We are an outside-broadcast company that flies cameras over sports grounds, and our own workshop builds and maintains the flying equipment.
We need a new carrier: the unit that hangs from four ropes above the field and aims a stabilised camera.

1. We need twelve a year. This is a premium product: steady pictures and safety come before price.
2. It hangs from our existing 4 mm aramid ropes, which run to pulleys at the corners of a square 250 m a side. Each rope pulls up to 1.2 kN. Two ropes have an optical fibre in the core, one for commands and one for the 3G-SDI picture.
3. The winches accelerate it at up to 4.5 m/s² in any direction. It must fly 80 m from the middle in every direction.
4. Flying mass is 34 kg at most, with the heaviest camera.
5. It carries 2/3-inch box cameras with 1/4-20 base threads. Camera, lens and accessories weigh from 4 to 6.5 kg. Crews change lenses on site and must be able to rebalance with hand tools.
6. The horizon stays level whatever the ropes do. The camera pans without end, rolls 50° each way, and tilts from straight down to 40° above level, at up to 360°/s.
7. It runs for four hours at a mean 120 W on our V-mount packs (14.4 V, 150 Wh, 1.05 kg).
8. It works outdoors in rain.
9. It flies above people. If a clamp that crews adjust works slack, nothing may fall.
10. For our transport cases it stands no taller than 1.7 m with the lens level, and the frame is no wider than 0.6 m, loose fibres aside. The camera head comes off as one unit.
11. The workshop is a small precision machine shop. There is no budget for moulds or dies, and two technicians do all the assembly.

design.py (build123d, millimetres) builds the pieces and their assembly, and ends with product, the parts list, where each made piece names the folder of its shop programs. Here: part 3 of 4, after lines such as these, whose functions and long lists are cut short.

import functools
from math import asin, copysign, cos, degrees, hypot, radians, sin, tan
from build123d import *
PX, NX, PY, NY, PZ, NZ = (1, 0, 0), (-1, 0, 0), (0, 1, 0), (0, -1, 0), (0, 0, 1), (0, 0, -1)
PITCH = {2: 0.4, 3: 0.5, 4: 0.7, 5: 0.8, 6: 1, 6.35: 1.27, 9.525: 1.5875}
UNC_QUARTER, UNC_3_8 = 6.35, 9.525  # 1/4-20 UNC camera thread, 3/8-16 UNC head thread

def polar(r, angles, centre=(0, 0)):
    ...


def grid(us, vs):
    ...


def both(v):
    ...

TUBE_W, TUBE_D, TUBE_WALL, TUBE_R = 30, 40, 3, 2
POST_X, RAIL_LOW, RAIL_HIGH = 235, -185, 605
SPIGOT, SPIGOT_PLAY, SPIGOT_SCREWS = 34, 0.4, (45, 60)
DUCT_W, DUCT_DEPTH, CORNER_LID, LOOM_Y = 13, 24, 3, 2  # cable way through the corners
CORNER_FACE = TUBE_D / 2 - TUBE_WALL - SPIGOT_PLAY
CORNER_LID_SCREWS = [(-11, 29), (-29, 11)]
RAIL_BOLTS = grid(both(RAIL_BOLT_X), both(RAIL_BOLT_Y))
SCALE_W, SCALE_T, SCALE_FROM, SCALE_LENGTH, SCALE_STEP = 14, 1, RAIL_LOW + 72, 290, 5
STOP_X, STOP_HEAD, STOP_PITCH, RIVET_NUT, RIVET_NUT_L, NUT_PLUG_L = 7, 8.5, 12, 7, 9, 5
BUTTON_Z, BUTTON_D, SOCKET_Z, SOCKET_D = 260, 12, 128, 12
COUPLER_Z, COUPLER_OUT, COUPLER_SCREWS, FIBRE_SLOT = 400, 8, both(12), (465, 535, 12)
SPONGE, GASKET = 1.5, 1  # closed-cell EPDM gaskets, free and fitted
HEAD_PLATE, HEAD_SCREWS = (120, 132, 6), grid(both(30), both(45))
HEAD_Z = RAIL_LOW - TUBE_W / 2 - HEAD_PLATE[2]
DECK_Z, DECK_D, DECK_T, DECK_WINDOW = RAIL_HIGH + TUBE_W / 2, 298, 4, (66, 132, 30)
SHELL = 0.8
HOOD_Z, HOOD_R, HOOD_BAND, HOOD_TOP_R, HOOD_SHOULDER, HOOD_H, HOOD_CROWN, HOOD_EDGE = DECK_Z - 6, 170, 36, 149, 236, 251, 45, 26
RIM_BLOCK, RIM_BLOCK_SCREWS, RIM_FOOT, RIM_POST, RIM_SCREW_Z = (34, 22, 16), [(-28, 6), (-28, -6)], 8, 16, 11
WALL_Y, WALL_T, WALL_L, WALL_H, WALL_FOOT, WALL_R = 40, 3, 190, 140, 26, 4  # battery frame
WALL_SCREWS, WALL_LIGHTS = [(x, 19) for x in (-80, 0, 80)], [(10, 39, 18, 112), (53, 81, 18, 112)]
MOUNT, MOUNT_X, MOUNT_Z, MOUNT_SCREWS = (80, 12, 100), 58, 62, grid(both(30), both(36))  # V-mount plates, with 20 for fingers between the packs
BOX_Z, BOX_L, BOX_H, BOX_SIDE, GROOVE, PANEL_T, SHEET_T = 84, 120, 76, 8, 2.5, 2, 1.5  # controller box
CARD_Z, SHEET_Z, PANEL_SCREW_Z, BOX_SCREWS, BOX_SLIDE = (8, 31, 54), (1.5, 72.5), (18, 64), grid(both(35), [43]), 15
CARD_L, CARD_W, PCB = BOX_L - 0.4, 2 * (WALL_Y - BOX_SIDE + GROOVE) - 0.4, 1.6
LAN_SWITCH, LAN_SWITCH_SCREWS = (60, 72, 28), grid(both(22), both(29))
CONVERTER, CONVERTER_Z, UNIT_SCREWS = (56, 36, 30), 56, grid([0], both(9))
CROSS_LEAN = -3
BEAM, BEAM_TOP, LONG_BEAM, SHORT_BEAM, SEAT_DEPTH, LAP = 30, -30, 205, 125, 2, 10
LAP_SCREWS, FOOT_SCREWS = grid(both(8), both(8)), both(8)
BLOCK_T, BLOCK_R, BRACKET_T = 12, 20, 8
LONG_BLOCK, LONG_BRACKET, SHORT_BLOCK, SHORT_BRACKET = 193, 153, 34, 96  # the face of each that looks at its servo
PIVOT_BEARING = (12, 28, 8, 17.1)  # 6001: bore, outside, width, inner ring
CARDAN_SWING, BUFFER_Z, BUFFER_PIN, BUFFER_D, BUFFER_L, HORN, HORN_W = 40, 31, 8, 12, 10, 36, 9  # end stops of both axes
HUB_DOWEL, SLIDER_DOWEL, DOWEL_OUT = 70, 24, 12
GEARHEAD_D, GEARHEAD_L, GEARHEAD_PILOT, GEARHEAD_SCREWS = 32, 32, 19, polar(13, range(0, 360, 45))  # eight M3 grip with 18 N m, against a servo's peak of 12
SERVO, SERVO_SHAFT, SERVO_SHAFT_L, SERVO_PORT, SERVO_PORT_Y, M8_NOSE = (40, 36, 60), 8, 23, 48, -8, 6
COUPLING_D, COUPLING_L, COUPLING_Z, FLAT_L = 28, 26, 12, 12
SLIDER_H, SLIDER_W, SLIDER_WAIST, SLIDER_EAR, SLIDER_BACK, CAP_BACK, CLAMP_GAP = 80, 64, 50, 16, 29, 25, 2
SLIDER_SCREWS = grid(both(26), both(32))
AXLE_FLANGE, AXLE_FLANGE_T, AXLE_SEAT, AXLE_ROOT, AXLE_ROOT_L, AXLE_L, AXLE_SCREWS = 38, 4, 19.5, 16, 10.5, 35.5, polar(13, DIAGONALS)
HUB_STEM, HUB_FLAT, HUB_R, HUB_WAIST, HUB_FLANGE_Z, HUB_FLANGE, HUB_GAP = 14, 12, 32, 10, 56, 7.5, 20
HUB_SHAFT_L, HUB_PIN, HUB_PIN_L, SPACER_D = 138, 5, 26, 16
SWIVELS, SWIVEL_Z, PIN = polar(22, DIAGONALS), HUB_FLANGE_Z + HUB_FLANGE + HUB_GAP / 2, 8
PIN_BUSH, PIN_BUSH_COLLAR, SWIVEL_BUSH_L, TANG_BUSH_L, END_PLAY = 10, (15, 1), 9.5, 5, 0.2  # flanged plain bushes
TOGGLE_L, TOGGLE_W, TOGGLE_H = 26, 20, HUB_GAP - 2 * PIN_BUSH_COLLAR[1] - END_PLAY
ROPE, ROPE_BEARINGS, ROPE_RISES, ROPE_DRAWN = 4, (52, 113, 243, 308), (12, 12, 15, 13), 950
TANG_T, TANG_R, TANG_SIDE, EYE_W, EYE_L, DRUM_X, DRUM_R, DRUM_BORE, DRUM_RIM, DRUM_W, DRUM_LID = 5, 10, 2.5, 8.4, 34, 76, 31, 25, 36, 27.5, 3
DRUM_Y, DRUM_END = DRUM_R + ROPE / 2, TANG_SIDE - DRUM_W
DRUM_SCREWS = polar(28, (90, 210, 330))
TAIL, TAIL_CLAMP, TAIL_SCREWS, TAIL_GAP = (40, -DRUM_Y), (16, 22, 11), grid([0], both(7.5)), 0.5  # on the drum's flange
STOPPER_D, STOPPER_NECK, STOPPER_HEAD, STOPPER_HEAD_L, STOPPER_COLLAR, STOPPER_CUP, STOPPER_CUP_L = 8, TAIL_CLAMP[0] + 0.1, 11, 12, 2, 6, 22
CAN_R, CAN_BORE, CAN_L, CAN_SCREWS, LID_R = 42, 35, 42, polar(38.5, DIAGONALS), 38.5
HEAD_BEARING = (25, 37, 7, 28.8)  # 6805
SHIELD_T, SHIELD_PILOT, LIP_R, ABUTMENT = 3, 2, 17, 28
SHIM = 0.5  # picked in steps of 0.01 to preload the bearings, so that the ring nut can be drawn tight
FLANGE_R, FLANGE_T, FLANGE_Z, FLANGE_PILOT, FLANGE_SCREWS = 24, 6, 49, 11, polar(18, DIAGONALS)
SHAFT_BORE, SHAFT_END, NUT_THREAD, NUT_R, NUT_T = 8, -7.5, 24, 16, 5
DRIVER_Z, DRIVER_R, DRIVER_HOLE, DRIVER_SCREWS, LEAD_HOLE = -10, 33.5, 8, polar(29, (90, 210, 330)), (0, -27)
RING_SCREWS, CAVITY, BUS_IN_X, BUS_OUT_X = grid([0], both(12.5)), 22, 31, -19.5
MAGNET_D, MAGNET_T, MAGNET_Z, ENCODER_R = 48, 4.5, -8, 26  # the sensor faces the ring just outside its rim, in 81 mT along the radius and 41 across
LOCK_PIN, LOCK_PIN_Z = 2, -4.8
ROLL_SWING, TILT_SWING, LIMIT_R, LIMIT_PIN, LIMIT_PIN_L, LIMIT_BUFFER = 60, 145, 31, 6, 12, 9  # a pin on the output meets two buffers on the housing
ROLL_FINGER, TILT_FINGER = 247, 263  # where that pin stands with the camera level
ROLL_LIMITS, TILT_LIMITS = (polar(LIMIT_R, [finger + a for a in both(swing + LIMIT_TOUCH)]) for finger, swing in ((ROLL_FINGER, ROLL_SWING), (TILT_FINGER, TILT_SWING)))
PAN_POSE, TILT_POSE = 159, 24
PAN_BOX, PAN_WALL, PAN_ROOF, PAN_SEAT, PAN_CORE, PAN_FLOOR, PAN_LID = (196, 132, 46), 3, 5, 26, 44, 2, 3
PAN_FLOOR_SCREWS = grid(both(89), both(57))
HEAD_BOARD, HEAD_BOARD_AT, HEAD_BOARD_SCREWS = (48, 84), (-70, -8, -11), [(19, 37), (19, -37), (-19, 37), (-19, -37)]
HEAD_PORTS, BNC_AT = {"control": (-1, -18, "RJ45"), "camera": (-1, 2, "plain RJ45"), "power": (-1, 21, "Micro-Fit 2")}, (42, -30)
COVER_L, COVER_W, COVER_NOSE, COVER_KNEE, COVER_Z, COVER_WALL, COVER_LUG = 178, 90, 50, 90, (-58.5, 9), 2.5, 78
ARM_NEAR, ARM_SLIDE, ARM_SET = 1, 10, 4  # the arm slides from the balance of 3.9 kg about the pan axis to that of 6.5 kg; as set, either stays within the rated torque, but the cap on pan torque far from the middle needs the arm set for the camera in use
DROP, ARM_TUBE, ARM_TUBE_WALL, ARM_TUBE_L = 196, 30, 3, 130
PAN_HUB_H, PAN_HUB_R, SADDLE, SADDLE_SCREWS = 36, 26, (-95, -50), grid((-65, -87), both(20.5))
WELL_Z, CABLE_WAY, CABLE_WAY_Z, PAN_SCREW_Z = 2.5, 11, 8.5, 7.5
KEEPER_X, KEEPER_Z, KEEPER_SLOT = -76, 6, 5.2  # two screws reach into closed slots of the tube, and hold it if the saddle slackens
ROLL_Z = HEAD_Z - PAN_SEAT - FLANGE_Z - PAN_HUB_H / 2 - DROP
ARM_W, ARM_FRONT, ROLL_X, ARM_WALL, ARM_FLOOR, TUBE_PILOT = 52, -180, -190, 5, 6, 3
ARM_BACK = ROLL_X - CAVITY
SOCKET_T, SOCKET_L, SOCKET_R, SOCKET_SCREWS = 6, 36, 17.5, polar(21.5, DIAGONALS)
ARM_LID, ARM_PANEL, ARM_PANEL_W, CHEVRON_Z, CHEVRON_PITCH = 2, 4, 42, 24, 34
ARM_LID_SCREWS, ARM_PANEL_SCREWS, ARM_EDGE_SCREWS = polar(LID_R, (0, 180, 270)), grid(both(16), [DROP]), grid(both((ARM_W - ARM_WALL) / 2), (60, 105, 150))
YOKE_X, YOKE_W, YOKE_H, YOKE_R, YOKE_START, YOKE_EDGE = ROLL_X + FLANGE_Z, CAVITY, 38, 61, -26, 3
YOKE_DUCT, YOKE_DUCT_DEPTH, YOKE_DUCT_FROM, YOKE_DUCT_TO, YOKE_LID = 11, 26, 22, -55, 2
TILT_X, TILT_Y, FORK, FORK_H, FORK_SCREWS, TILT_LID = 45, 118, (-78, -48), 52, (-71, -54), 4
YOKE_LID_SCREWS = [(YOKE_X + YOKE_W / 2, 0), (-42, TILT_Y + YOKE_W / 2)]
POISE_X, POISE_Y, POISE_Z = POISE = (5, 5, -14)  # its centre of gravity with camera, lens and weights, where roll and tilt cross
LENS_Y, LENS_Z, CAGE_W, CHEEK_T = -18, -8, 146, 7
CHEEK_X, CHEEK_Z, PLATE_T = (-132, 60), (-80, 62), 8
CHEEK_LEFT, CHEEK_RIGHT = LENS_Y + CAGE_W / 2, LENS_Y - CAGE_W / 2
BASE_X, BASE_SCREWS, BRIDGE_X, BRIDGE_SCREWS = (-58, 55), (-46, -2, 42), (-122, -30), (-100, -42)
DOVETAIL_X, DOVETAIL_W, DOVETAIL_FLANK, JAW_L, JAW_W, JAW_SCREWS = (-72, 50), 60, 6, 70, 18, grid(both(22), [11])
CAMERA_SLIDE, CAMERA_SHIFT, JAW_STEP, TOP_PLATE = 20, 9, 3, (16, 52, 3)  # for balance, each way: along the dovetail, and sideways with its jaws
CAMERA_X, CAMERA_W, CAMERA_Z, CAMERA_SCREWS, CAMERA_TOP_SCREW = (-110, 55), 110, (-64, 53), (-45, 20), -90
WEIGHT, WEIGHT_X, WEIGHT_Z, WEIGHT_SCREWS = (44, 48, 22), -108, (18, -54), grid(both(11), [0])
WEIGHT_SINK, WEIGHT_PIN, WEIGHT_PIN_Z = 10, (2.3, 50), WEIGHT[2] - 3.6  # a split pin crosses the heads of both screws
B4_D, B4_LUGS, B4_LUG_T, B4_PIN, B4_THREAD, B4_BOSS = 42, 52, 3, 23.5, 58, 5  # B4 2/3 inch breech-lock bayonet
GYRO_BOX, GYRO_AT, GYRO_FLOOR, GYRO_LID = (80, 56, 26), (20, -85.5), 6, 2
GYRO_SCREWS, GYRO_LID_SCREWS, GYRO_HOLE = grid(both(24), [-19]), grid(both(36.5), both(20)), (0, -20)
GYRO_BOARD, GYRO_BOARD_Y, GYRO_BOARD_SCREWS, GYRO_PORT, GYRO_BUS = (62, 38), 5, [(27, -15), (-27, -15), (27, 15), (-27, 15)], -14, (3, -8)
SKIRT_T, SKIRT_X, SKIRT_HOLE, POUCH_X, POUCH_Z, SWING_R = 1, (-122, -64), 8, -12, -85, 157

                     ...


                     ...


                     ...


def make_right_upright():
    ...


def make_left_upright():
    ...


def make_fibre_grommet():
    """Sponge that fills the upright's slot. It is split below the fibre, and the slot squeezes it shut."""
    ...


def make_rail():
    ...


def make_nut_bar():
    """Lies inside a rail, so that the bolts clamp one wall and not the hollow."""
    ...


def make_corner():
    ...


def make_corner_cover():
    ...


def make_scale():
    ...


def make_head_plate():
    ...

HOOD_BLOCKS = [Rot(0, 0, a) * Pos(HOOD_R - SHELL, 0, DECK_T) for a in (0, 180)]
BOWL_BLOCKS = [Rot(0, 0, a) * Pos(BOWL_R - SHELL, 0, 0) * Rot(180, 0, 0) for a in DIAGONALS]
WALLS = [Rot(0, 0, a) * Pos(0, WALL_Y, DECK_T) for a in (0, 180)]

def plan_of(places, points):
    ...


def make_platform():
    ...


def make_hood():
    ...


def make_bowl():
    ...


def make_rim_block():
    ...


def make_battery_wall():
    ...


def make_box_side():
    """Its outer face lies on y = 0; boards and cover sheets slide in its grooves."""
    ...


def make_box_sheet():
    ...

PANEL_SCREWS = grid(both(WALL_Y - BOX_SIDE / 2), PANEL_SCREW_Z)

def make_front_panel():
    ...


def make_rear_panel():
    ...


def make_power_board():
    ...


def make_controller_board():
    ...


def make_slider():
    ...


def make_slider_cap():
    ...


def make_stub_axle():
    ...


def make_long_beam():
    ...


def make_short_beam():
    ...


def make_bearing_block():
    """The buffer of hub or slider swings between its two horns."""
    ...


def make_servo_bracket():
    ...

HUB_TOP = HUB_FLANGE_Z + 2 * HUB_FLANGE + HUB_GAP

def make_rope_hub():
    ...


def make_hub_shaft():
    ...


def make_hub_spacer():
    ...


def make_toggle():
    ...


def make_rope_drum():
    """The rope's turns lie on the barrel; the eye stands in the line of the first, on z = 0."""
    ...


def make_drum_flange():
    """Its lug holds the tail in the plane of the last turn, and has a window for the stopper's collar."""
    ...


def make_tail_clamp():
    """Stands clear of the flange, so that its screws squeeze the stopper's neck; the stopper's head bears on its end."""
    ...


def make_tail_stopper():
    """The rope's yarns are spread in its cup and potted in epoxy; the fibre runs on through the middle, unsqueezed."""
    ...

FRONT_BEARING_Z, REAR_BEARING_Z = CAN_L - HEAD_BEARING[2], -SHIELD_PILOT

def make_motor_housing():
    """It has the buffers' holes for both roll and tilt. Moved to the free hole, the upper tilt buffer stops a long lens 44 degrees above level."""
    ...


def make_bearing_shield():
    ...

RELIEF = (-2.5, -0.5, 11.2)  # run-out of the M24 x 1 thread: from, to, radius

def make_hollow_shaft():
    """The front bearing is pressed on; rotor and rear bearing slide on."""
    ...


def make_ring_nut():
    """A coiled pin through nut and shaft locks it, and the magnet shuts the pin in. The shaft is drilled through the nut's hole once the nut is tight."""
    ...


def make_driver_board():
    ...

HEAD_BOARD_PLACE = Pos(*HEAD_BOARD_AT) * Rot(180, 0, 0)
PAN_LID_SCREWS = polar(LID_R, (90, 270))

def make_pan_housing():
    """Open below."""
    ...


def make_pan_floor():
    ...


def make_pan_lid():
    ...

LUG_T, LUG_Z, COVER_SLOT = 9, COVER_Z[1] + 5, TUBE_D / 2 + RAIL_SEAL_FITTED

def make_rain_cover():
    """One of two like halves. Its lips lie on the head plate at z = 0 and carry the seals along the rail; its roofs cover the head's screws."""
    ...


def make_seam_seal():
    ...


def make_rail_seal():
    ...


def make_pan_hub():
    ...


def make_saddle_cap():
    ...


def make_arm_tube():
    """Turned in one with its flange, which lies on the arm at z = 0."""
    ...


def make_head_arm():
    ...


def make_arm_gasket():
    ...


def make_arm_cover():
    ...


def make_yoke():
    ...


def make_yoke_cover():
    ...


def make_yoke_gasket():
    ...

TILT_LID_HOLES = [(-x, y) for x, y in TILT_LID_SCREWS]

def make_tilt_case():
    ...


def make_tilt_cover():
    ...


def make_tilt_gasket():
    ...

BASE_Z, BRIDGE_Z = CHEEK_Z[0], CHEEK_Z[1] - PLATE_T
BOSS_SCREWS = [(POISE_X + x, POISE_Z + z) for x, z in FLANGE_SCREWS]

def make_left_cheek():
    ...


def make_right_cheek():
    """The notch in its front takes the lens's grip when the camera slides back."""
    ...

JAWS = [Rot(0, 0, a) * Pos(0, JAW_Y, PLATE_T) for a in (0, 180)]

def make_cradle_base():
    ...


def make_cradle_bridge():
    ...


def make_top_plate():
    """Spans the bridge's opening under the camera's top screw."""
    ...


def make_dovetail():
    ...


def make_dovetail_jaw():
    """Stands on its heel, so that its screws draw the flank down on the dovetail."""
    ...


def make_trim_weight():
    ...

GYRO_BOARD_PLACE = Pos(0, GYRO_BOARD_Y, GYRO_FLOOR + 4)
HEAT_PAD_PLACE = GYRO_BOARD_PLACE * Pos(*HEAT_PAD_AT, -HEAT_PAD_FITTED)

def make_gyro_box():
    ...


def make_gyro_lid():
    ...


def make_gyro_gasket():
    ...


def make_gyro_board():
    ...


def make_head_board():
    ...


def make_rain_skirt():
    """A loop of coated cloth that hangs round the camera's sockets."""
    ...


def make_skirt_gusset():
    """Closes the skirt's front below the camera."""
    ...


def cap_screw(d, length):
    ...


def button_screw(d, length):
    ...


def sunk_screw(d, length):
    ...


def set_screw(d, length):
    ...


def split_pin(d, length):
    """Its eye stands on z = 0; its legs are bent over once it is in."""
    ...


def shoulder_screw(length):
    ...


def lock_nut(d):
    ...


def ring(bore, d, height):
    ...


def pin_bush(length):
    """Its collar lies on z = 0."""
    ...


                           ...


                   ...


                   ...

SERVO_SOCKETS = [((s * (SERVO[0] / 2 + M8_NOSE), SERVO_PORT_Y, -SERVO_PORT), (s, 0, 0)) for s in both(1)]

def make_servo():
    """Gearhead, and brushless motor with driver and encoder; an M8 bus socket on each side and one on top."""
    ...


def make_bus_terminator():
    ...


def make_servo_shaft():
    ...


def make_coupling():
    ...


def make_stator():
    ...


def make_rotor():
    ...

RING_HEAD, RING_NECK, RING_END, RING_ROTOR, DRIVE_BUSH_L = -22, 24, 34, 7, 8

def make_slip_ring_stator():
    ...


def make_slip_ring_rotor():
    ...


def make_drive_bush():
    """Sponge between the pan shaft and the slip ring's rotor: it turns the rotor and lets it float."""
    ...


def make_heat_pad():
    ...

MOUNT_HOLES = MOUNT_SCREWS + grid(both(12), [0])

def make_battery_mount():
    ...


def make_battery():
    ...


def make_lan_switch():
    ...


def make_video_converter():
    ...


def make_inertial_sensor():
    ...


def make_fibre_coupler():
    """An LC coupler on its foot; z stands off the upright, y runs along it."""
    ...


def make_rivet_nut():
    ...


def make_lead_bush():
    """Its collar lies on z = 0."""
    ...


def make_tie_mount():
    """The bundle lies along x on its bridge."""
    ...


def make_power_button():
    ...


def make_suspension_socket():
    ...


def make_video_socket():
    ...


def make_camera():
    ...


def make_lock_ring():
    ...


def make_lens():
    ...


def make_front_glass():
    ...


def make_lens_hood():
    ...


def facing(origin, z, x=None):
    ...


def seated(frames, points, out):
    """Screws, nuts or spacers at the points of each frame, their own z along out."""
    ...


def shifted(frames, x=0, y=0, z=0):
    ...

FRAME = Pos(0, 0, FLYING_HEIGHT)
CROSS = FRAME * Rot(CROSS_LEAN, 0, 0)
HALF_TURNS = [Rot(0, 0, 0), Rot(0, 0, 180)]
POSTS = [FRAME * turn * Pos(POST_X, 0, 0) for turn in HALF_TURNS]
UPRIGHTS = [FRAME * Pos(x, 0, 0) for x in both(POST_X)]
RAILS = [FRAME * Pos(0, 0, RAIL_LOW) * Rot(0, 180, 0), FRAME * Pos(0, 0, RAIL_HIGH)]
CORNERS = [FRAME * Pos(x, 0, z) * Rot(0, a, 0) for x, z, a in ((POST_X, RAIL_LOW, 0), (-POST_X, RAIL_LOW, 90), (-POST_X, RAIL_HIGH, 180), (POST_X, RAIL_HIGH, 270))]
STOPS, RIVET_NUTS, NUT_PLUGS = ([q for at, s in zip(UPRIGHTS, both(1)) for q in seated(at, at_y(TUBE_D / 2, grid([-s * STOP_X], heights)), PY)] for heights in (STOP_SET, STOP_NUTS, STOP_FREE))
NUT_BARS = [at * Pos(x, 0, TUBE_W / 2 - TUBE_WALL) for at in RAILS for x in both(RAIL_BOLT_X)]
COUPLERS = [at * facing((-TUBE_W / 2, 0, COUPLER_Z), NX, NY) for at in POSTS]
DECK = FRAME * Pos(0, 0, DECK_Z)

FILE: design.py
RIM_BLOCKS = [DECK * at for at in HOOD_BLOCKS + BOWL_BLOCKS]
BATTERY_WALLS = [DECK * at for at in WALLS]
MOUNTS = [at * Pos(x, WALL_T, MOUNT_Z) for at in BATTERY_WALLS for x in both(MOUNT_X)]
UNITS = shifted(BATTERY_WALLS, z=CONVERTER_Z)
BOX = DECK * Pos(0, 0, DECK_T + BOX_Z)
BOX_SIDES = [BOX * turn * Pos(0, WALL_Y, 0) for turn in HALF_TURNS]


def stations(long_at, short_at, frame=CROSS):
    """Two places on the long beam and two on the short one; z points away from the servo, y up."""
    return [frame * t * facing((long_at, 0, 0), PX, PY) for t in HALF_TURNS] + [CROSS * t * facing((0, short_at, 0), NY, PX) for t in HALF_TURNS]


BLOCKS, BRACKETS, OUTPUTS = stations(LONG_BLOCK, SHORT_BLOCK), stations(LONG_BRACKET, SHORT_BRACKET), stations(LONG_BRACKET, SHORT_BRACKET, FRAME)
PIVOTS = shifted(BLOCKS, z=BLOCK_T - PIVOT_BEARING[2])
AXLES = [at * facing((-AXLE_SEAT, 0, 0), NX, NY) for at in POSTS]
TOGGLES = [CROSS * Pos(x, y, SWIVEL_Z) * Rot(0, 0, a) for (x, y), a in zip(SWIVELS, ROPE_BEARINGS)]
LUFFS = [round(rise - CROSS_LEAN * sin(radians(a)), 1) for rise, a in zip(ROPE_RISES, ROPE_BEARINGS)]
DRUMS = [at * Pos(TOGGLE_L, 0, 0) * Rot(90, 0, 0) * Rot(0, 0, luff) for at, luff in zip(TOGGLES, LUFFS)]
TANG_PINS = [at * facing((TOGGLE_L, s * TOGGLE_W / 2, 0), (0, s, 0)) for at, s in zip(TOGGLES, both(-1) * 2)]
DRUM_FLANGES = [at * facing((DRUM_X, DRUM_Y, DRUM_END), NZ, PX) for at in DRUMS]
TAIL_CLAMPS = [at * facing((*TAIL, 0), NZ, PX) for at in DRUM_FLANGES]
STOPPERS = seated(TAIL_CLAMPS, [(TAIL_CLAMP[0] / 2, 0, STOPPER_D / 2)], PX)
CARDAN_BUFFERS = seated(POSTS, [(-SLIDER_BACK - 1.5, 0, BUFFER_Z)], NX) + seated([CROSS * t for t in HALF_TURNS], [(0, SHORT_BLOCK - 1, BUFFER_Z)], NY)
PAN_TOP = FRAME * Pos(0, 0, HEAD_Z)
RAIN_COVERS = [PAN_TOP * turn * Pos(GASKET / 2, 0, HEAD_PLATE[2]) for turn in HALF_TURNS]
HEAD = FRAME * Pos(0, 0, ROLL_Z) * Rot(0, 0, PAN_POSE) * Pos(-ARM_SET, 0, 0)
PAN_HUB = HEAD * Pos(ARM_SET, 0, DROP)
TUBE_FLANGE = HEAD * facing((ARM_FRONT, 0, DROP), PX, PY)
TILT = HEAD * Pos(TILT_X, 0, 0) * Rot(0, -TILT_POSE, 0)
CRADLE = TILT * Pos(*POISE).inverse()
PAN_CAN, ROLL_CAN, TILT_CAN = CANS = [PAN_TOP * facing((0, 0, -PAN_SEAT), NZ, NX), HEAD * facing((ROLL_X, 0, 0), PX, PZ), HEAD * facing((TILT_X, TILT_Y, 0), NY, NX)]
SHAFTS = [PAN_CAN * Rot(0, 0, -PAN_POSE), ROLL_CAN, TILT * facing((0, TILT_Y, 0), NY, NX)]
DRIVERS = [at * Pos(0, 0, DRIVER_Z) * Rot(180, 0, 0) for at in CANS]
LIMITS = seated(ROLL_CAN, at_z(CAN_L, ROLL_LIMITS), PZ) + seated(TILT_CAN, at_z(CAN_L, TILT_LIMITS), PZ)
FINGERS = [q for at, a in zip(SHAFTS[1:], (ROLL_FINGER, TILT_FINGER)) for q in seated(at, at_z(FLANGE_Z, polar(LIMIT_R, [a])), NZ)]
ARM_COVER = HEAD * Pos(-GASKET, 0, 0)
CAGE = CRADLE * Pos(0, LENS_Y, 0)
BASE, OPTICS = CAGE * Pos(0, 0, BASE_Z), CAGE * Pos(0, 0, LENS_Z)
WEIGHTS = [CAGE * facing((WEIGHT_X, s * (CAGE_W / 2 + CHEEK_T), z), (0, s, 0), PX) for s in both(1) for z in WEIGHT_Z]
GYRO = CRADLE * facing((GYRO_AT[0], CHEEK_LEFT + CHEEK_T, GYRO_AT[1]), PY, PX)
TIES = {  # what each tie mount is stuck to, and where
    "string A": ("Battery wall-1", DECK * facing((0, WALL_Y + WALL_T, 136), PY, NX)),
    "string B": ("Battery wall-2", DECK * facing((0, -WALL_Y - WALL_T, 136), NY, NX)),
    "loom": ("Rail-2", FRAME * facing((-152, LOOM_Y, RAIL_HIGH - TUBE_W / 2 + TUBE_WALL), PZ, NX)),
    "command": ("Right upright-1", FRAME * facing((POST_X, -TUBE_D / 2, 350), NY, (-3, 0, 1))),
    "command loop": ("Right upright-1", FRAME * facing((POST_X, -TUBE_D / 2, 462), NY, PX)),
    "video loop": ("Left upright-1", FRAME * facing((-POST_X, -TUBE_D / 2, 440), NY, (-1, 0, -2))),
    "video": ("Left upright-1", FRAME * facing((-POST_X, -TUBE_D / 2, 345), NY, PX)),
    "arm bus": ("Head arm-1", HEAD * facing((ARM_FRONT - ARM_FLOOR, -8, 105), NX, NZ)),
    "ring signals": ("Head arm-1", HEAD * facing((ARM_FRONT - ARM_FLOOR, 8, 158), NX, NZ)),
    "arm signals": ("Head arm-1", HEAD * facing((ARM_FRONT - ARM_FLOOR, 8, 72), NX, NZ)),
    "yoke bus": ("Yoke-1", HEAD * facing((YOKE_X + YOKE_W / 2, 38, YOKE_H / 2 - YOKE_DUCT_DEPTH), PZ, PY)),
    "yoke signals": ("Yoke-1", HEAD * facing((YOKE_X + YOKE_W / 2, 62, YOKE_H / 2 - YOKE_DUCT_DEPTH), PZ, PY)),
    "cheek bus": ("Left cheek-1", CRADLE * facing((4, CHEEK_LEFT, -43), NY, NZ)),
    "cheek signals": ("Left cheek-1", CRADLE * facing((-36, CHEEK_LEFT, POISE_Z), NY, NX)),
    "camera power": ("Left cheek-1", CRADLE * facing((-60, CHEEK_LEFT + CHEEK_T, -73), PY, PZ))}

PLACES, PIECES = {}, {}
BLACK, AL, AL_SHEET, AL_STRONG, STAINLESS = "#17191d anodised aluminium", "aluminium 6061-T6", "aluminium 5052-H32", "aluminium 7075-T6", "stainless steel 303"
STAINLESS_HARD, EPDM = "stainless steel 420", "black EPDM rubber"


def copies(name, part, places, entry):
    PIECES[name], PLACES[name] = entry, places if isinstance(places, list) else [places]
    return [at * part for at in PLACES[name]]


def made(make, places, material=AL, finish=BLACK, name=None, **more):
    folder = make.__name__.removeprefix("make_")
    return copies(name or folder.replace("_", " ").capitalize(), make(), places, {"folder": folder, "material": material, "finish": finish, **more})


def bought(name, part, places, what, **more):
    return copies(name, part, places, {"bought": what, **more})


def screws(name, standard, d, length, places):
    part = {"ISO4762": cap_screw, "ISO7380": button_screw, "ISO10642": sunk_screw}[standard](d, length)
    return bought(name, part, places, f"{standard} M{d}x{length}", finish="stainless steel")


def pins(name, d, length, places):
    return bought(name, coiled_pin(d, length), places, f"heavy coiled pin ISO 8748 {d} x {length}", finish="stainless steel", material=STAINLESS_HARD)


def bushes(name, length, frames, width):
    places = [q for at in frames for s in both(1) for q in seated(at, [(0, 0, s * width / 2)], (0, 0, s))]
    return bought(name, pin_bush(length), places, f"flanged plain bush {PIN} x {PIN_BUSH} x {length}, PTFE on stainless steel", finish="stainless steel", material="stainless steel 316")


def thread(start, way, d, length, male=False, pitch=None):
    return {"male": male, "d": d, "pitch": pitch or PITCH[d], "from": list(start), "to": list(Vector(start) + Vector(way) * length)}


def threads(points, way, d, length):
    return [thread(q, way, d, length) for q in points]


SERVO_NAME = "brushless servo 28 V 1 A with driver, multi-turn absolute encoder and 32 mm planetary gearbox 111:1, 8 N m, 12 N m peak"
MOTOR_NAME = "frameless torque motor 70 x 28, 28 V, 1.25 N m at 1.1 A, 2 N m at 1.75 A"
RING_NAME = "capsule slip ring 12.5 mm, 2 x 5 A, 6 signal circuits and 3G-SDI"
LENS_NAME = "B4 wide-angle zoom lens 14 x 4.3 with servos and hood"
PIVOT_NAME, HEAD_BEARING_NAME = "sealed stainless ball bearing 6001-2RS C3", "sealed stainless ball bearing 6805-2RS C3"

if __name__ == "__main__":
    assembly = Compound(children=[
        *made(make_rope_hub, CROSS, AL_STRONG, "#8c1c24 anodised aluminium"),  # Rope hub
        *made(make_hub_shaft, CROSS * Rot(90, 0, 0), STAINLESS_HARD, "stainless steel"),  # Hub shaft
        *pins("Hub pin", HUB_PIN, HUB_PIN_L, CROSS * facing((-HUB_PIN_L / 2, 0, 0), PX)),  # Hub pin
        *pins("Hub stop pin", BUFFER_PIN, HUB_DOWEL, CROSS * facing((0, -HUB_DOWEL / 2, BUFFER_Z), PY)),  # Hub stop pin
        *pins("Slider stop pin", BUFFER_PIN, SLIDER_DOWEL, seated(POSTS, [(SLIDER_DOWEL - DOWEL_OUT - SLIDER_BACK, 0, BUFFER_Z)], NX)),  # Slider stop pin
        *bought("Cardan buffer", ring(BUFFER_PIN - 0.2, BUFFER_D, BUFFER_L), CARDAN_BUFFERS, "EPDM buffer sleeve 8 x 12 x 10, 90 Shore A", finish=EPDM, material="rubber"),  # Cardan buffer
        *made(make_hub_spacer, [CROSS * t * facing((0, HUB_FLAT, 0), PY) for t in HALF_TURNS], STAINLESS, "stainless steel"),  # Hub spacer
        *made(make_toggle, TOGGLES, AL_STRONG),  # Toggle
        *bushes("Swivel bush", SWIVEL_BUSH_L, TOGGLES, TOGGLE_H),  # Swivel bush
        *bought("Swivel screw", shoulder_screw(HUB_TOP - HUB_FLANGE_Z), seated(CROSS, at_z(HUB_TOP, SWIVELS), PZ), "shoulder screw ISO 7379 8 x 35, M6", finish="stainless steel", material="stainless steel 304", threads=[thread((0, 0, HUB_FLANGE_Z - HUB_TOP), NZ, 6, 11, True)]),  # Swivel screw
        *bought("Swivel nut", lock_nut(6), seated(CROSS, at_z(HUB_FLANGE_Z, SWIVELS), NZ), "ISO7040 M6", finish="stainless steel"),  # Swivel nut
        *bought("Tang screw", shoulder_screw(TOGGLE_W), TANG_PINS, "shoulder screw ISO 7379 8 x 20, M6", finish="stainless steel", material="stainless steel 304", threads=[thread((0, 0, -TOGGLE_W), NZ, 6, 11, True)]),  # Tang screw
        *bought("Tang nut", lock_nut(6), seated(TANG_PINS, [(0, 0, -TOGGLE_W)], NZ), "ISO7040 M6", finish="stainless steel"),  # Tang nut
        *made(make_rope_drum, DRUMS, AL_STRONG),  # Rope drum
        *bushes("Tang bush", TANG_BUSH_L, DRUMS, EYE_W),  # Tang bush
        *made(make_drum_flange, DRUM_FLANGES, AL_SHEET),  # Drum flange
        *screws("Drum screw", "ISO7380", 3, 10, seated(DRUM_FLANGES, at_z(DRUM_LID, DRUM_SCREWS), PZ)),  # Drum screw
        *made(make_tail_clamp, TAIL_CLAMPS),  # Tail clamp
        *made(make_tail_stopper, STOPPERS, STAINLESS, "stainless steel"),  # Tail stopper
        *screws("Tail screw", "ISO4762", 3, 12, seated(TAIL_CLAMPS, at_z(-DRUM_LID, TAIL_SCREWS), NZ)),  # Tail screw
        *made(make_long_beam, CROSS),  # Long beam
        *made(make_short_beam, CROSS * Rot(0, 0, 90)),  # Short beam
        *screws("Lap screw", "ISO10642", 5, 20, seated(CROSS, at_z(BEAM_TOP - BEAM, LAP_SCREWS), NZ)),  # Lap screw
        *made(make_bearing_block, BLOCKS[:2], name="Outer bearing block"),  # Outer bearing block
        *made(make_bearing_block, BLOCKS[2:], finish="anodised aluminium", name="Inner bearing block"),  # Inner bearing block
        *screws("Block screw", "ISO4762", 5, 30, seated(BLOCKS, at_y(BEAM_TOP - BEAM + 8, grid(FOOT_SCREWS, [BLOCK_T / 2])), NY)),  # Block screw
        *bought("Pivot outer ring", outer_ring(PIVOT_BEARING), PIVOTS, PIVOT_NAME, finish="stainless steel", material=STAINLESS_HARD),  # Pivot outer ring
        *bought("Pivot inner ring", inner_ring(PIVOT_BEARING), PIVOTS, PIVOT_NAME, finish="stainless steel", material=STAINLESS_HARD),  # Pivot inner ring
        *made(make_servo_bracket, BRACKETS),  # Servo bracket
        *screws("Bracket screw", "ISO4762", 4, 30, seated(BRACKETS, at_y(BEAM_TOP - BEAM + 6, grid(FOOT_SCREWS, [BRACKET_T / 2])), NY)),  # Bracket screw
        *bought("Servo", make_servo(), BRACKETS, SERVO_NAME, finish=BLACK, grams=520, threads=threads(at_z(0, GEARHEAD_SCREWS), NZ, 3, 8) + [thread(mouth, out, 8, -M8_NOSE, pitch=1) for mouth, out in SERVO_SOCKETS]),  # Servo
        *bought("Bus terminator", make_bus_terminator(), BRACKETS[0] * facing(*SERVO_SOCKETS[1]), "M8 CAN terminating plug, 120 ohm", finish="black plastic", grams=6, threads=[thread((0, 0, 0), NZ, 8, M8_NOSE - 1, True, 1)]),  # Bus terminator
        *bought("Servo shaft", make_servo_shaft(), OUTPUTS, SERVO_NAME, finish="stainless steel", grams=20),  # Servo shaft
        *screws("Servo screw", "ISO4762", 3, 14, seated(BRACKETS, at_z(BRACKET_T, GEARHEAD_SCREWS), PZ)),  # Servo screw
        *bought("Coupling", make_coupling(), shifted(OUTPUTS, z=COUPLING_Z), "stainless clamp coupling 28 x 26, D-bores 8 and 12, 20 N m", finish="stainless steel", grams=100),  # Coupling
        *made(make_slider, POSTS),  # Slider
        *made(make_slider_cap, POSTS),  # Slider cap
        *screws("Slider screw", "ISO4762", 5, 35, seated(POSTS, at_x(CAP_BACK, SLIDER_SCREWS), PX)),  # Slider screw
        *made(make_stub_axle, AXLES, STAINLESS, "stainless steel"),  # Stub axle
        *screws("Axle screw", "ISO10642", 4, 12, seated(AXLES, at_z(-AXLE_FLANGE_T, AXLE_SCREWS), NZ)),  # Axle screw
        *made(make_right_upright, UPRIGHTS[0]),  # Right upright
        *made(make_left_upright, UPRIGHTS[1]),  # Left upright
        *made(make_scale, [at * facing((TUBE_W / 2, 0, SCALE_FROM), PX, PZ) for at in POSTS], AL_SHEET, "#dfe3e6 anodised aluminium"),  # Scale
        *bought("Rivet nut", make_rivet_nut(), RIVET_NUTS, "knurled blind rivet nut M5, small countersunk head", finish="stainless steel", material="stainless steel 304", threads=[thread((0, 0, 0), NZ, 5, RIVET_NUT_L)]),  # Rivet nut
        *screws("Stop screw", "ISO4762", 5, 8, STOPS),  # Stop screw
        *bought("Nut plug", set_screw(5, NUT_PLUG_L), NUT_PLUGS, "set screw ISO 4026 M5 x 5", finish="stainless steel", material="stainless steel 304", threads=[thread((0, 0, 0), NZ, 5, NUT_PLUG_L, True)]),  # Nut plug
        *made(make_rail, RAILS),  # Rail
        *made(make_nut_bar, NUT_BARS),  # Nut bar
        *made(make_corner, CORNERS),  # Corner
        *screws("Rail screw", "ISO7380", 6, 12, seated(FRAME, at_y(-TUBE_D / 2, [(x, z) for z in (RAIL_LOW, RAIL_HIGH) for s in SPIGOT_SCREWS for x in both(POST_X - s)]), NY)),  # Rail screw

        *screws("Upright screw", "ISO7380", 6, 12, seated(UPRIGHTS, at_y(-TUBE_D / 2, [(0, z) for s in SPIGOT_SCREWS for z in (RAIL_LOW + s, RAIL_HIGH - s)]), NY)),  # Upright screw
        *made(make_corner_cover, [at * Pos(0, CORNER_FACE + CORNER_LID, 0) * Rot(90, 0, 0) for at in CORNERS], AL_SHEET),  # Corner cover
        *screws("Corner screw", "ISO7380", 3, 8, seated(CORNERS, at_y(CORNER_FACE + CORNER_LID, CORNER_LID_SCREWS), PY)),  # Corner screw
        *bought("Fibre coupler", make_fibre_coupler(), COUPLERS, "sealed LC fibre coupler with foot", finish="nickel", grams=14),  # Fibre coupler
        *screws("Coupler screw", "ISO7380", 3, 6, seated(COUPLERS, at_z(2, grid(COUPLER_SCREWS, [0])), PZ)),  # Coupler screw
        *made(make_fibre_grommet, [at * facing((-TUBE_W / 2, 0, 0), PX, PY) for at in POSTS], "foam", EPDM),  # Fibre grommet
        *bought("Power button", make_power_button(), POSTS[0] * facing((0, TUBE_D / 2, BUTTON_Z), PY), "sealed latching push button M12, 36 V 2 A", finish="stainless steel", grams=12, threads=[thread((0, 0, 0), NZ, BUTTON_D, 14, True, 1)]),  # Power button
        *bought("Suspension socket", make_suspension_socket(), POSTS[0] * facing((-TUBE_W / 2, 0, SOCKET_Z), NX), "M8 panel socket, 4 poles, 60 V 4 A", finish="nickel", grams=12, threads=[thread((0, 0, 0), NZ, SOCKET_D, 6, True, 1)]),  # Suspension socket
        *made(make_platform, DECK, AL_SHEET),  # Platform
        *screws("Platform bolt", "ISO10642", 5, 16, seated(DECK, at_z(DECK_T, RAIL_BOLTS), PZ)),  # Platform bolt
        *made(make_rim_block, RIM_BLOCKS),  # Rim block
        *screws("Rim screw", "ISO4762", 4, 12, seated(RIM_BLOCKS[2:], at_z(-DECK_T, RIM_BLOCK_SCREWS), NZ)),  # Rim screw
        *screws("Hood block screw", "ISO10642", 4, 12, seated(RIM_BLOCKS[:2], at_z(-DECK_T, RIM_BLOCK_SCREWS), NZ)),  # Hood block screw
        *made(make_hood, FRAME * Pos(0, 0, HOOD_Z), AL_SHEET, "#00857c paint", inside="black paint"),  # Hood
        *made(make_bowl, DECK * Rot(180, 0, 0), AL_SHEET, "#0e1013 paint"),  # Bowl
        *screws("Hood screw", "ISO7380", 4, 10, seated(RIM_BLOCKS[:2], [(SHELL, 0, RIM_SCREW_Z)], PX)),  # Hood screw
        *screws("Bowl screw", "ISO7380", 4, 10, seated(RIM_BLOCKS[2:], [(SHELL, 0, RIM_SCREW_Z)], PX)),  # Bowl screw
        *made(make_battery_wall, BATTERY_WALLS, AL_SHEET),  # Battery wall
        *screws("Wall screw", "ISO7380", 4, 8, seated(BATTERY_WALLS, at_z(WALL_T, WALL_SCREWS), PZ)),  # Wall screw
        *bought("Battery mount", make_battery_mount(), MOUNTS, "V-mount plate with sprung latch and leads", finish="black plastic", material="PA6", grams=110, threads=threads(at_y(0, MOUNT_HOLES), PY, 3, 6.5)),  # Battery mount
        *screws("Mount screw", "ISO7380", 3, 8, [q for at, s in zip(MOUNTS, both(1) * 2) for q in seated(at, at_y(-WALL_T, [h for h in MOUNT_SCREWS if s * h[0] > 0] + [(-12 * s, 0)]), NY)]),  # Mount screw
        *bought("Battery", make_battery(), MOUNTS, "V-mount lithium-ion battery 14.4 V 150 Wh with protection and thermistor", finish="dark grey plastic", grams=1050),  # Battery
        *bought("Ethernet switch", make_lan_switch(), DECK * Pos(0, 0, DECK_T), "Ethernet media converter, three RJ45 ports and one LC port, 12 V 4 W", finish="dark grey paint", grams=190, threads=threads(at_z(0, LAN_SWITCH_SCREWS), PZ, 3, 8)),  # Ethernet switch
        *screws("Switch screw", "ISO7380", 3, 10, seated(DECK, at_z(0, LAN_SWITCH_SCREWS), NZ)),  # Switch screw
        *bought("Inertial sensor", make_inertial_sensor(), UNITS[0], "six-axis inertial sensor, serial, 3.3 V 0.2 W", finish="#d9701a paint", grams=25, threads=threads(at_y(0, UNIT_SCREWS), NY, 3, 7)),  # Inertial sensor
        *bought("Video converter", make_video_converter(), UNITS[1], "3G-SDI to fibre converter, 12 V 3 W", finish="#2a4f8f paint", grams=120, threads=threads(at_y(0, UNIT_SCREWS), NY, 3, 7)),  # Video converter
        *screws("Unit screw", "ISO7380", 3, 8, seated(UNITS, at_y(WALL_T, UNIT_SCREWS), PY)),  # Unit screw
        *made(make_box_side, BOX_SIDES),  # Box side
        *made(make_box_sheet, [BOX * Pos(0, 0, z) for z in SHEET_Z], AL_SHEET),  # Box sheet
        *made(make_power_board, BOX * Pos(0, 0, CARD_Z[0]), "FR4", "green"),  # Power board
        *made(make_controller_board, [BOX * Pos(0, 0, z) for z in CARD_Z[1:]], "FR4", "green"),  # Controller board
        *made(make_front_panel, BOX * facing((BOX_L / 2, 0, 0), PX, PY), AL_SHEET),  # Front panel
        *made(make_rear_panel, BOX * facing((-BOX_L / 2 - PANEL_T, 0, 0), PX, PY), AL_SHEET),  # Rear panel
        *screws("Panel screw", "ISO7380", 3, 8, seated([BOX * t for t in HALF_TURNS], at_x(BOX_L / 2 + PANEL_T, PANEL_SCREWS), PX)),  # Panel screw
        *screws("Box screw", "ISO7380", 4, 10, seated(BOX_SIDES, at_y(WALL_T, BOX_SCREWS), PY)),  # Box screw
        *made(make_head_plate, PAN_TOP, AL_SHEET),  # Head plate
        *screws("Plate bolt", "ISO10642", 5, 16, seated(PAN_TOP, at_z(0, RAIL_BOLTS), NZ)),  # Plate bolt
        *bought("Head washer", ring(10.5, 20, 2), seated(PAN_TOP, at_z(HEAD_PLATE[2], HEAD_SCREWS), PZ), "ISO7089 M10", finish="stainless steel"),  # Head washer
        *bought("Head lock washer", ring(9.8, 17.3, 2.4), seated(PAN_TOP, at_z(HEAD_PLATE[2] + 2, HEAD_SCREWS), PZ), "split lock washer 3/8 inch", finish="stainless steel", material="stainless steel 304"),  # Head lock washer
        *bought("Head screw", cap_screw(UNC_3_8, 25.4), seated(PAN_TOP, at_z(HEAD_PLATE[2] + 4.4, HEAD_SCREWS), PZ), "socket cap screw 3/8-16 UNC x 1 inch", finish="stainless steel", material="stainless steel 304", threads=[thread((0, 0, 0), NZ, UNC_3_8, 25.4, True)]),  # Head screw
        *made(make_rain_cover, RAIN_COVERS, "PA12", "#15181b plastic"),  # Rain cover
        *made(make_rail_seal, [at * facing((0, s * COVER_SLOT, COVER_Z[1] / 2), (0, -s, 0), PX) for at in RAIN_COVERS for s in both(1)], "foam", EPDM),  # Rail seal
        *made(make_seam_seal, [at * facing((0, 0, 0), NX, NY) for at in RAIN_COVERS], "foam", EPDM),  # Seam seal
        *screws("Cover screw", "ISO4762", 4, 25, seated(RAIN_COVERS, [(LUG_T, -COVER_LUG, LUG_Z)], PX)),  # Cover screw
        *bought("Cover nut", lock_nut(4), seated(RAIN_COVERS, [(-LUG_T - GASKET, -COVER_LUG, LUG_Z)], NX), "ISO10511 M4", finish="stainless steel"),  # Cover nut
        *made(make_pan_housing, PAN_TOP),  # Pan housing
        *made(make_pan_lid, PAN_TOP * Pos(0, 0, -PAN_LID), AL_SHEET),  # Pan lid
        *screws("Pan lid screw", "ISO10642", 3, 8, seated(PAN_TOP, at_z(0, PAN_LID_SCREWS), PZ)),  # Pan lid screw
        *made(make_pan_floor, PAN_TOP * Pos(0, 0, -PAN_BOX[2] - PAN_FLOOR), AL_SHEET),  # Pan floor
        *screws("Floor screw", "ISO7380", 3, 8, seated(PAN_TOP, at_z(-PAN_BOX[2] - PAN_FLOOR, PAN_FLOOR_SCREWS), NZ)),  # Floor screw
        *made(make_head_board, PAN_TOP * HEAD_BOARD_PLACE, "FR4", "green"),  # Head board
        *bought("Head board spacer", ring(3.2, 6, 6), seated(PAN_TOP * HEAD_BOARD_PLACE, at_z(0, HEAD_BOARD_SCREWS), NZ), "nylon spacer 3.2 x 6 x 6", finish="white plastic", material="PA6"),  # Head board spacer
        *screws("Head board screw", "ISO4762", 3, 12, seated(PAN_TOP * HEAD_BOARD_PLACE, at_z(PCB, HEAD_BOARD_SCREWS), PZ)),  # Head board screw
        *bought("Video socket", make_video_socket(), PAN_TOP * facing((-PAN_BOX[0] / 2, *BNC_AT), NX), "BNC bulkhead socket 75 ohm", finish="nickel", grams=10, threads=[thread((0, 0, 0), NZ, UNC_3_8, 6, True, 0.794)]),  # Video socket
        *made(make_motor_housing, CANS),  # Motor housing
        *made(make_bearing_shield, CANS),  # Bearing shield
        *made(make_hollow_shaft, SHAFTS, STAINLESS, "stainless steel", threads=[thread((0, 0, SHAFT_END), PZ, NUT_THREAD, RELIEF[0] - SHAFT_END, True, 1)]),  # Hollow shaft
        *made(make_ring_nut, shifted(SHAFTS, z=REAR_BEARING_Z - NUT_T), "brass C360", "brass", threads=[thread((0, 0, 0), PZ, NUT_THREAD, NUT_T, False, 1)]),  # Ring nut
        *pins("Lock pin", LOCK_PIN, NUT_R - SHAFT_BORE, seated(SHAFTS, [(0, SHAFT_BORE - 0.1, LOCK_PIN_Z)], PY)),  # Lock pin
        *bought("Encoder magnet", ring(2 * NUT_R + 0.06, MAGNET_D, MAGNET_T), shifted(SHAFTS, z=MAGNET_Z), "diametric encoder ring magnet 48 x 32 x 4.5, N42SH", finish="nickel", grams=34),  # Encoder magnet
        *pins("Limit pin", LIMIT_PIN, LIMIT_PIN_L, shifted(LIMITS, z=-LIMIT_PIN_L / 2)),  # Limit pin
        *bought("Limit buffer", ring(LIMIT_PIN - 0.2, LIMIT_BUFFER, LIMIT_PIN_L / 2), LIMITS, "EPDM buffer sleeve 6 x 9 x 6, 90 Shore A", finish=EPDM, material="rubber"),  # Limit buffer
        *pins("Finger pin", LIMIT_PIN, LIMIT_PIN_L, shifted(FINGERS, z=-LIMIT_PIN_L / 2)),  # Finger pin
        *bought("Stator", make_stator(), CANS, MOTOR_NAME, finish="copper", grams=270),  # Stator
        *bought("Rotor", make_rotor(), SHAFTS, MOTOR_NAME, finish="nickel", grams=110),  # Rotor
        *bought("Preload shim", ring(HEAD_BEARING[0] + 0.1, ABUTMENT, SHIM), shifted(SHAFTS, z=REAR_BEARING_Z + HEAD_BEARING[2]), "precision shim ring 25 x 28 x 0.5", finish="stainless steel", material="stainless steel 304"),  # Preload shim
        *bought("Front outer ring", outer_ring(HEAD_BEARING), shifted(CANS, z=FRONT_BEARING_Z), HEAD_BEARING_NAME, finish="stainless steel", material=STAINLESS_HARD),  # Front outer ring
        *bought("Front inner ring", inner_ring(HEAD_BEARING), shifted(CANS, z=FRONT_BEARING_Z), HEAD_BEARING_NAME, finish="stainless steel", material=STAINLESS_HARD),  # Front inner ring
        *bought("Rear outer ring", outer_ring(HEAD_BEARING), shifted(CANS, z=REAR_BEARING_Z), HEAD_BEARING_NAME, finish="stainless steel", material=STAINLESS_HARD),  # Rear outer ring
        *bought("Rear inner ring", inner_ring(HEAD_BEARING), shifted(CANS, z=REAR_BEARING_Z), HEAD_BEARING_NAME, finish="stainless steel", material=STAINLESS_HARD),  # Rear inner ring
        *screws("Motor screw", "ISO4762", 4, 50, seated(CANS, at_z(CAN_L, CAN_SCREWS), PZ)),  # Motor screw
        *made(make_driver_board, DRIVERS, "FR4", "green"),  # Driver board
        *bought("Driver spacer", ring(3.2, 6, 8), seated(CANS, at_z(DRIVER_Z, DRIVER_SCREWS), PZ), "nylon spacer 3.2 x 6 x 8", finish="white plastic", material="PA6"),  # Driver spacer
        *screws("Driver screw", "ISO4762", 3, 16, seated(CANS, at_z(DRIVER_Z - PCB, DRIVER_SCREWS), NZ)),  # Driver screw
        *bought("Slip ring stator", make_slip_ring_stator(), PAN_CAN, RING_NAME, finish="black plastic", grams=25, threads=threads(at_z(DRIVER_Z, RING_SCREWS), PZ, 2, 2)),  # Slip ring stator
        *bought("Slip ring rotor", make_slip_ring_rotor(), SHAFTS[0], RING_NAME, finish="aluminium", grams=2),  # Slip ring rotor
        *made(make_drive_bush, SHAFTS[0] * Pos(0, 0, RING_NECK + 1), "foam", EPDM),  # Drive bush
        *screws("Slip ring screw", "ISO4762", 2, 4, seated(PAN_CAN, at_z(DRIVER_Z - PCB, RING_SCREWS), NZ)),  # Slip ring screw
        *made(make_pan_hub, PAN_HUB),  # Pan hub
        *screws("Pan hub screw", "ISO4762", 5, 16, seated(PAN_HUB, at_z(PAN_SCREW_Z, FLANGE_SCREWS), NZ)),  # Pan hub screw
        *made(make_saddle_cap, PAN_HUB),  # Saddle cap
        *screws("Saddle screw", "ISO4762", 4, 25, seated(PAN_HUB, at_z(8 - PAN_HUB_H / 2, SADDLE_SCREWS), NZ)),  # Saddle screw
        *screws("Keeper screw", "ISO4762", 5, 16, [PAN_HUB * facing((KEEPER_X, s * PAN_HUB_R, KEEPER_Z), (0, s, 0)) for s in both(1)]),  # Keeper screw
        *made(make_arm_tube, TUBE_FLANGE),  # Arm tube
        *screws("Socket screw", "ISO4762", 4, 16, seated(TUBE_FLANGE, at_z(SOCKET_T, SOCKET_SCREWS), PZ)),  # Socket screw
        *made(make_head_arm, HEAD),  # Head arm
        *made(make_arm_gasket, HEAD * facing((ARM_BACK, 0, 0), NX, NY), "foam", EPDM),  # Arm gasket
        *made(make_arm_cover, ARM_COVER, finish="#24282d anodised aluminium"),  # Arm cover
        *screws("Arm edge screw", "ISO4762", 2, 8, seated(ARM_COVER, at_x(ARM_BACK - ARM_LID, ARM_EDGE_SCREWS), NX)),  # Arm edge screw
        *screws("Arm cover screw", "ISO7380", 3, 8, seated(ARM_COVER, at_x(ARM_BACK - ARM_LID, ARM_LID_SCREWS), NX)),  # Arm cover screw
        *screws("Arm panel screw", "ISO7380", 3, 12, seated(ARM_COVER, at_x(ARM_BACK - ARM_LID - ARM_PANEL, ARM_PANEL_SCREWS), NX)),  # Arm panel screw
        *made(make_yoke, HEAD),  # Yoke
        *screws("Yoke screw", "ISO4762", 5, 28, seated(HEAD, at_x(YOKE_X + YOKE_W, FLANGE_SCREWS), PX)),  # Yoke screw
        *made(make_yoke_gasket, HEAD * Pos(0, 0, YOKE_H / 2), "foam", EPDM),  # Yoke gasket
        *made(make_yoke_cover, HEAD * Pos(0, 0, YOKE_H / 2 + GASKET), AL_SHEET),  # Yoke cover
        *screws("Yoke cover screw", "ISO7380", 3, 8, seated(HEAD, at_z(YOKE_H / 2 + GASKET + YOKE_LID, YOKE_LID_SCREWS), PZ)),  # Yoke cover screw
        *made(make_tilt_case, TILT_CAN),  # Tilt case
        *screws("Fork screw", "ISO7380", 5, 16, [q for s in both(1) for q in seated(TILT_CAN, [(-x, s * FORK_H / 2, -CAVITY / 2) for x in FORK_SCREWS], (0, s, 0))]),  # Fork screw
        *made(make_tilt_gasket, TILT_CAN * facing((0, 0, -CAVITY), NZ, PX), "foam", EPDM),  # Tilt gasket
        *made(make_tilt_cover, TILT_CAN * Pos(0, 0, -CAVITY - GASKET)),  # Tilt cover
        *screws("Tilt cover screw", "ISO7380", 3, 10, seated(TILT_CAN, at_z(-CAVITY - GASKET - TILT_LID, TILT_LID_HOLES), NZ)),  # Tilt cover screw
        *made(make_left_cheek, CRADLE * Pos(0, CHEEK_LEFT, 0)),  # Left cheek
        *made(make_right_cheek, CRADLE * Pos(0, CHEEK_RIGHT, 0)),  # Right cheek
        *screws("Cradle screw", "ISO4762", 5, 25, seated(CRADLE, at_y(CHEEK_LEFT, BOSS_SCREWS), NY)),  # Cradle screw
        *made(make_cradle_base, BASE),  # Cradle base
        *made(make_cradle_bridge, CAGE * Pos(0, 0, BRIDGE_Z)),  # Cradle bridge
        *screws("Base screw", "ISO10642", 4, 16, [q for s in both(1) for q in seated(BASE, at_y(s * (CAGE_W / 2 + CHEEK_T), grid(BASE_SCREWS, [PLATE_T / 2])), (0, s, 0))]),  # Base screw
        *screws("Bridge screw", "ISO10642", 4, 16, [q for s in both(1) for q in seated(CAGE, at_y(s * (CAGE_W / 2 + CHEEK_T), grid(BRIDGE_SCREWS, [BRIDGE_Z + PLATE_T / 2])), (0, s, 0))]),  # Bridge screw
        *made(make_dovetail, BASE * Pos(0, 0, PLATE_T)),  # Dovetail
        *made(make_dovetail_jaw, [BASE * at for at in JAWS]),  # Dovetail jaw
        *screws("Jaw screw", "ISO4762", 4, 14, seated(BASE, at_z(0, plan_of(JAWS, JAW_SCREWS)), NZ)),  # Jaw screw
        *bought("Camera", make_camera(), CAGE, "2/3 inch box camera, B4 mount, 12 V 30 W", finish="#202327 paint", grams=2000, threads=threads(at_z(CAMERA_Z[0], grid(CAMERA_SCREWS, [0])), PZ, UNC_QUARTER, 10) + threads([(CAMERA_TOP_SCREW, 0, CAMERA_Z[1])], NZ, UNC_QUARTER, 10) + [thread((CAMERA_X[1], 0, LENS_Z), NX, B4_THREAD, B4_BOSS, True, 1)]),  # Camera
        *bought("Lock ring", make_lock_ring(), OPTICS, "B4 mount locking ring with lever", finish="chrome", grams=30, threads=[thread((CAMERA_X[1] - 4, 0, 0), PX, B4_THREAD, 7, False, 1)]),  # Lock ring
        *bought("Camera screw", sunk_screw(UNC_QUARTER, 15.9), seated(BASE, at_z(PLATE_T, grid(CAMERA_SCREWS, [0])), NZ), "countersunk socket screw 1/4-20 UNC x 5/8 inch", finish="stainless steel", material="stainless steel 304", threads=[thread((0, 0, -4), NZ, UNC_QUARTER, 11.9, True)]),  # Camera screw
        *made(make_top_plate, CAGE * Pos(CAMERA_TOP_SCREW, 0, CHEEK_Z[1]), AL_SHEET),  # Top plate
        *bought("Camera top screw", cap_screw(UNC_QUARTER, 19), CAGE * Pos(CAMERA_TOP_SCREW, 0, CHEEK_Z[1] + TOP_PLATE[2]), "socket cap screw 1/4-20 UNC x 3/4 inch", finish="stainless steel", material="stainless steel 304", threads=[thread((0, 0, 0), NZ, UNC_QUARTER, 19, True)]),  # Camera top screw
        *bought("Lens", make_lens(), OPTICS, LENS_NAME, finish="#121316 paint", grams=1720),  # Lens
        *bought("Front glass", make_front_glass(), OPTICS, LENS_NAME, finish="#1b2740 plastic", material="glass", grams=70),  # Front glass
        *bought("Lens hood", make_lens_hood(), OPTICS, LENS_NAME, finish="#16151a plastic", grams=100),  # Lens hood
        *made(make_rain_skirt, CRADLE, "fabric", "#1f3a2c fabric"),  # Rain skirt
        *made(make_skirt_gusset, CRADLE * facing((POUCH_X, 0, 0), PX, PY), "fabric", "#1f3a2c fabric"),  # Skirt gusset
        *made(make_trim_weight, WEIGHTS, "brass C360", "brass"),  # Trim weight
        *screws("Weight screw", "ISO4762", 5, 20, seated(WEIGHTS, at_z(WEIGHT[2] - WEIGHT_SINK, WEIGHT_SCREWS), PZ)),  # Weight screw
        *bought("Weight pin", split_pin(*WEIGHT_PIN), seated(WEIGHTS, [(-WEIGHT[0] / 2, 0, WEIGHT_PIN_Z)], NX), "split pin ISO 1234 2.5 x 50", finish="stainless steel", material="stainless steel 304"),  # Weight pin
        *made(make_gyro_box, GYRO),  # Gyro box
        *screws("Gyro box screw", "ISO7380", 4, 12, seated(GYRO, at_z(-CHEEK_T, GYRO_SCREWS), NZ)),  # Gyro box screw
        *made(make_gyro_board, GYRO * GYRO_BOARD_PLACE, "FR4", "green"),  # Gyro board
        *bought("Heat pad", make_heat_pad(), GYRO * HEAT_PAD_PLACE, "self-adhesive silicone thermal pad 14 x 17 x 1, 3 W/m K", finish="grey rubber", material="silicone"),  # Heat pad
        *bought("Gyro spacer", ring(3.2, 6, 4), seated(GYRO * GYRO_BOARD_PLACE, at_z(0, GYRO_BOARD_SCREWS), NZ), "nylon spacer 3.2 x 6 x 4", finish="white plastic", material="PA6"),  # Gyro spacer
        *screws("Gyro board screw", "ISO4762", 3, 10, seated(GYRO * GYRO_BOARD_PLACE, at_z(PCB, GYRO_BOARD_SCREWS), PZ)),  # Gyro board screw
        *made(make_gyro_gasket, GYRO * Pos(0, 0, GYRO_BOX[2]), "foam", EPDM),  # Gyro gasket
        *made(make_gyro_lid, GYRO * Pos(0, 0, GYRO_BOX[2] + GASKET), AL_SHEET),  # Gyro lid
        *screws("Gyro lid screw", "ISO7380", 3, 8, seated(GYRO, at_z(GYRO_BOX[2] + GASKET + GYRO_LID, GYRO_LID_SCREWS), PZ)),  # Gyro lid screw
        *bought("Lead bush", make_lead_bush(), seated(CANS, at_z(-SHIELD_PILOT, [LEAD_HOLE]), NZ) + seated(GYRO, at_z(-CHEEK_T, [GYRO_HOLE]), NZ), "ribbed EPDM cable bush for a 10 mm hole", finish="black rubber", material="rubber"),  # Lead bush
        *bought("Tie mount", make_tie_mount(), [at for _, at in TIES.values()], "cable tie mount 9 x 9", finish="black plastic", material="PA6"),  # Tie mount
    ])

    def of(*names):
        """All copies of the pieces named."""
        return [f"{name}-{k + 1}" for name in names for k in range(len(PLACES[name]))]

    def share(k, among, *names):
        """The copies that belong to the k-th of several like sub-assemblies."""
        return [c for name in names for n in [len(PLACES[name]) // among] for c in of(name)[k * n:(k + 1) * n]]

    def spot(frame, *q):
        return [round(v, 3) for v in (frame * Pos(*(q or (0, 0, 0)))).position]

    def way(frame, v, length=1):
        return [round(c * length, 6) for c in ((frame * Pos(*v)).position - frame.position).normalized()]

    def place(copy):
        name, _, k = copy.rpartition("-")
        return PLACES[name][int(k) - 1]

    def put(what, frame=FRAME, v=PZ, travel=60):
        return {"put": [what] if isinstance(what, str) else what, "from": way(frame, v), "travel": travel}

    def fit(some, v=PZ, travel=20):
        """Steps that bring each copy in along its own axis."""
        steps = {}
        for copy in some:
            steps.setdefault(tuple(way(place(copy), v)), []).append(copy)
        return [{"put": names, "from": list(w), "travel": travel} for w, names in steps.items()]

    def group(name, first, *steps):
        return {"group": name, "steps": [{"put": [first] if isinstance(first, str) else first}, *steps]}

    def pairs(a, b, how):
        return [[p, q, how] for p, q in zip(of(a) if isinstance(a, str) else a, of(b) if isinstance(b, str) else b)]

    def mounts_on(*names):
        return [mount for mount, (copy, _) in zip(of("Tie mount"), TIES.values()) if copy in of(*names)]

    def fixed_half(k):
        return share(k, 3, "Motor housing", "Bearing shield", "Stator", "Front outer ring", "Rear outer ring", "Motor screw", "Driver board", "Driver spacer", "Driver screw") + share(k, 4, "Lead bush")

    def turning_half(k):
        return share(k, 3, "Hollow shaft", "Ring nut", "Lock pin", "Encoder magnet", "Rotor", "Preload shim", "Front inner ring", "Rear inner ring")

    def cartridge(k):
        at, mine = CANS[k], lambda *names: share(k, 3, *names)
        board = [put(mine("Driver board"), at, NZ, 20)]
        if k == 0:
            board = [group("pan board", "Driver board-1", put(of("Slip ring stator", "Slip ring rotor"), at, PZ, 25), *fit(of("Slip ring screw", "Drive bush"))), put("@pan board", at, NZ, 70)]
        limits = [step for name in ("Limit pin", "Limit buffer") for step in fit(share(k - 1, 2, name))] if k else []
        return [group(f"drive {k + 1}", mine("Motor housing"), put(mine("Stator"), at, NZ, 40), put(mine("Front outer ring", "Front inner ring"), at, PZ, 15), put(mine("Hollow shaft"), at, PZ),
                      put(mine("Rotor"), at, NZ, 50), put(mine("Preload shim"), at, NZ, 20), put(mine("Bearing shield"), at, NZ, 20), put(mine("Rear outer ring", "Rear inner ring"), at, NZ, 20), put(mine("Ring nut"), at, NZ, 15),
                      *fit(mine("Lock pin"), travel=30), put(mine("Encoder magnet"), at, NZ, 15), put(share(k, 4, "Lead bush"), at, NZ, 15), put(mine("Driver spacer"), at, NZ, 15), *board, *fit(mine("Driver screw"))),
                put(f"@drive {k + 1}", at, PZ), *fit(mine("Motor screw"), travel=55), *limits]

    def servo_unit(k):
        return group(f"servo {k + 1}", f"Servo bracket-{k + 1}", put(share(k, 4, "Servo", "Servo shaft"), BRACKETS[k], NZ, 30), *fit(share(k, 4, "Servo screw")))

    block_copies = of("Outer bearing block", "Inner bearing block")

    def pivot(k):
        return group(f"pivot {k + 1}", block_copies[k], put(share(k, 4, "Pivot outer ring", "Pivot inner ring"), BLOCKS[k], PZ, 15))

    def drive_line(k):
        return [pivot(k), put(f"@pivot {k + 1}", BLOCKS[k], NZ), put(f"Coupling-{k + 1}", BLOCKS[k], NZ, 20), servo_unit(k), put(f"@servo {k + 1}", BLOCKS[k], NZ, 20)]

    def bushed(name, k, piece_name, bush, *more):
        return group(f"{name} {k + 1}", f"{piece_name}-{k + 1}", *fit(share(k, 4, bush), travel=12), *more)

    def rail_with_corners(k):
        return [*[put(c, FRAME, (1 if place(c).position.X > 0 else -1, 0, 0), travel) for name, travel in (("Nut bar", 170), ("Corner", 45)) for c in share(k, 2, name)], *fit(share(k, 2, "Rail screw"))]
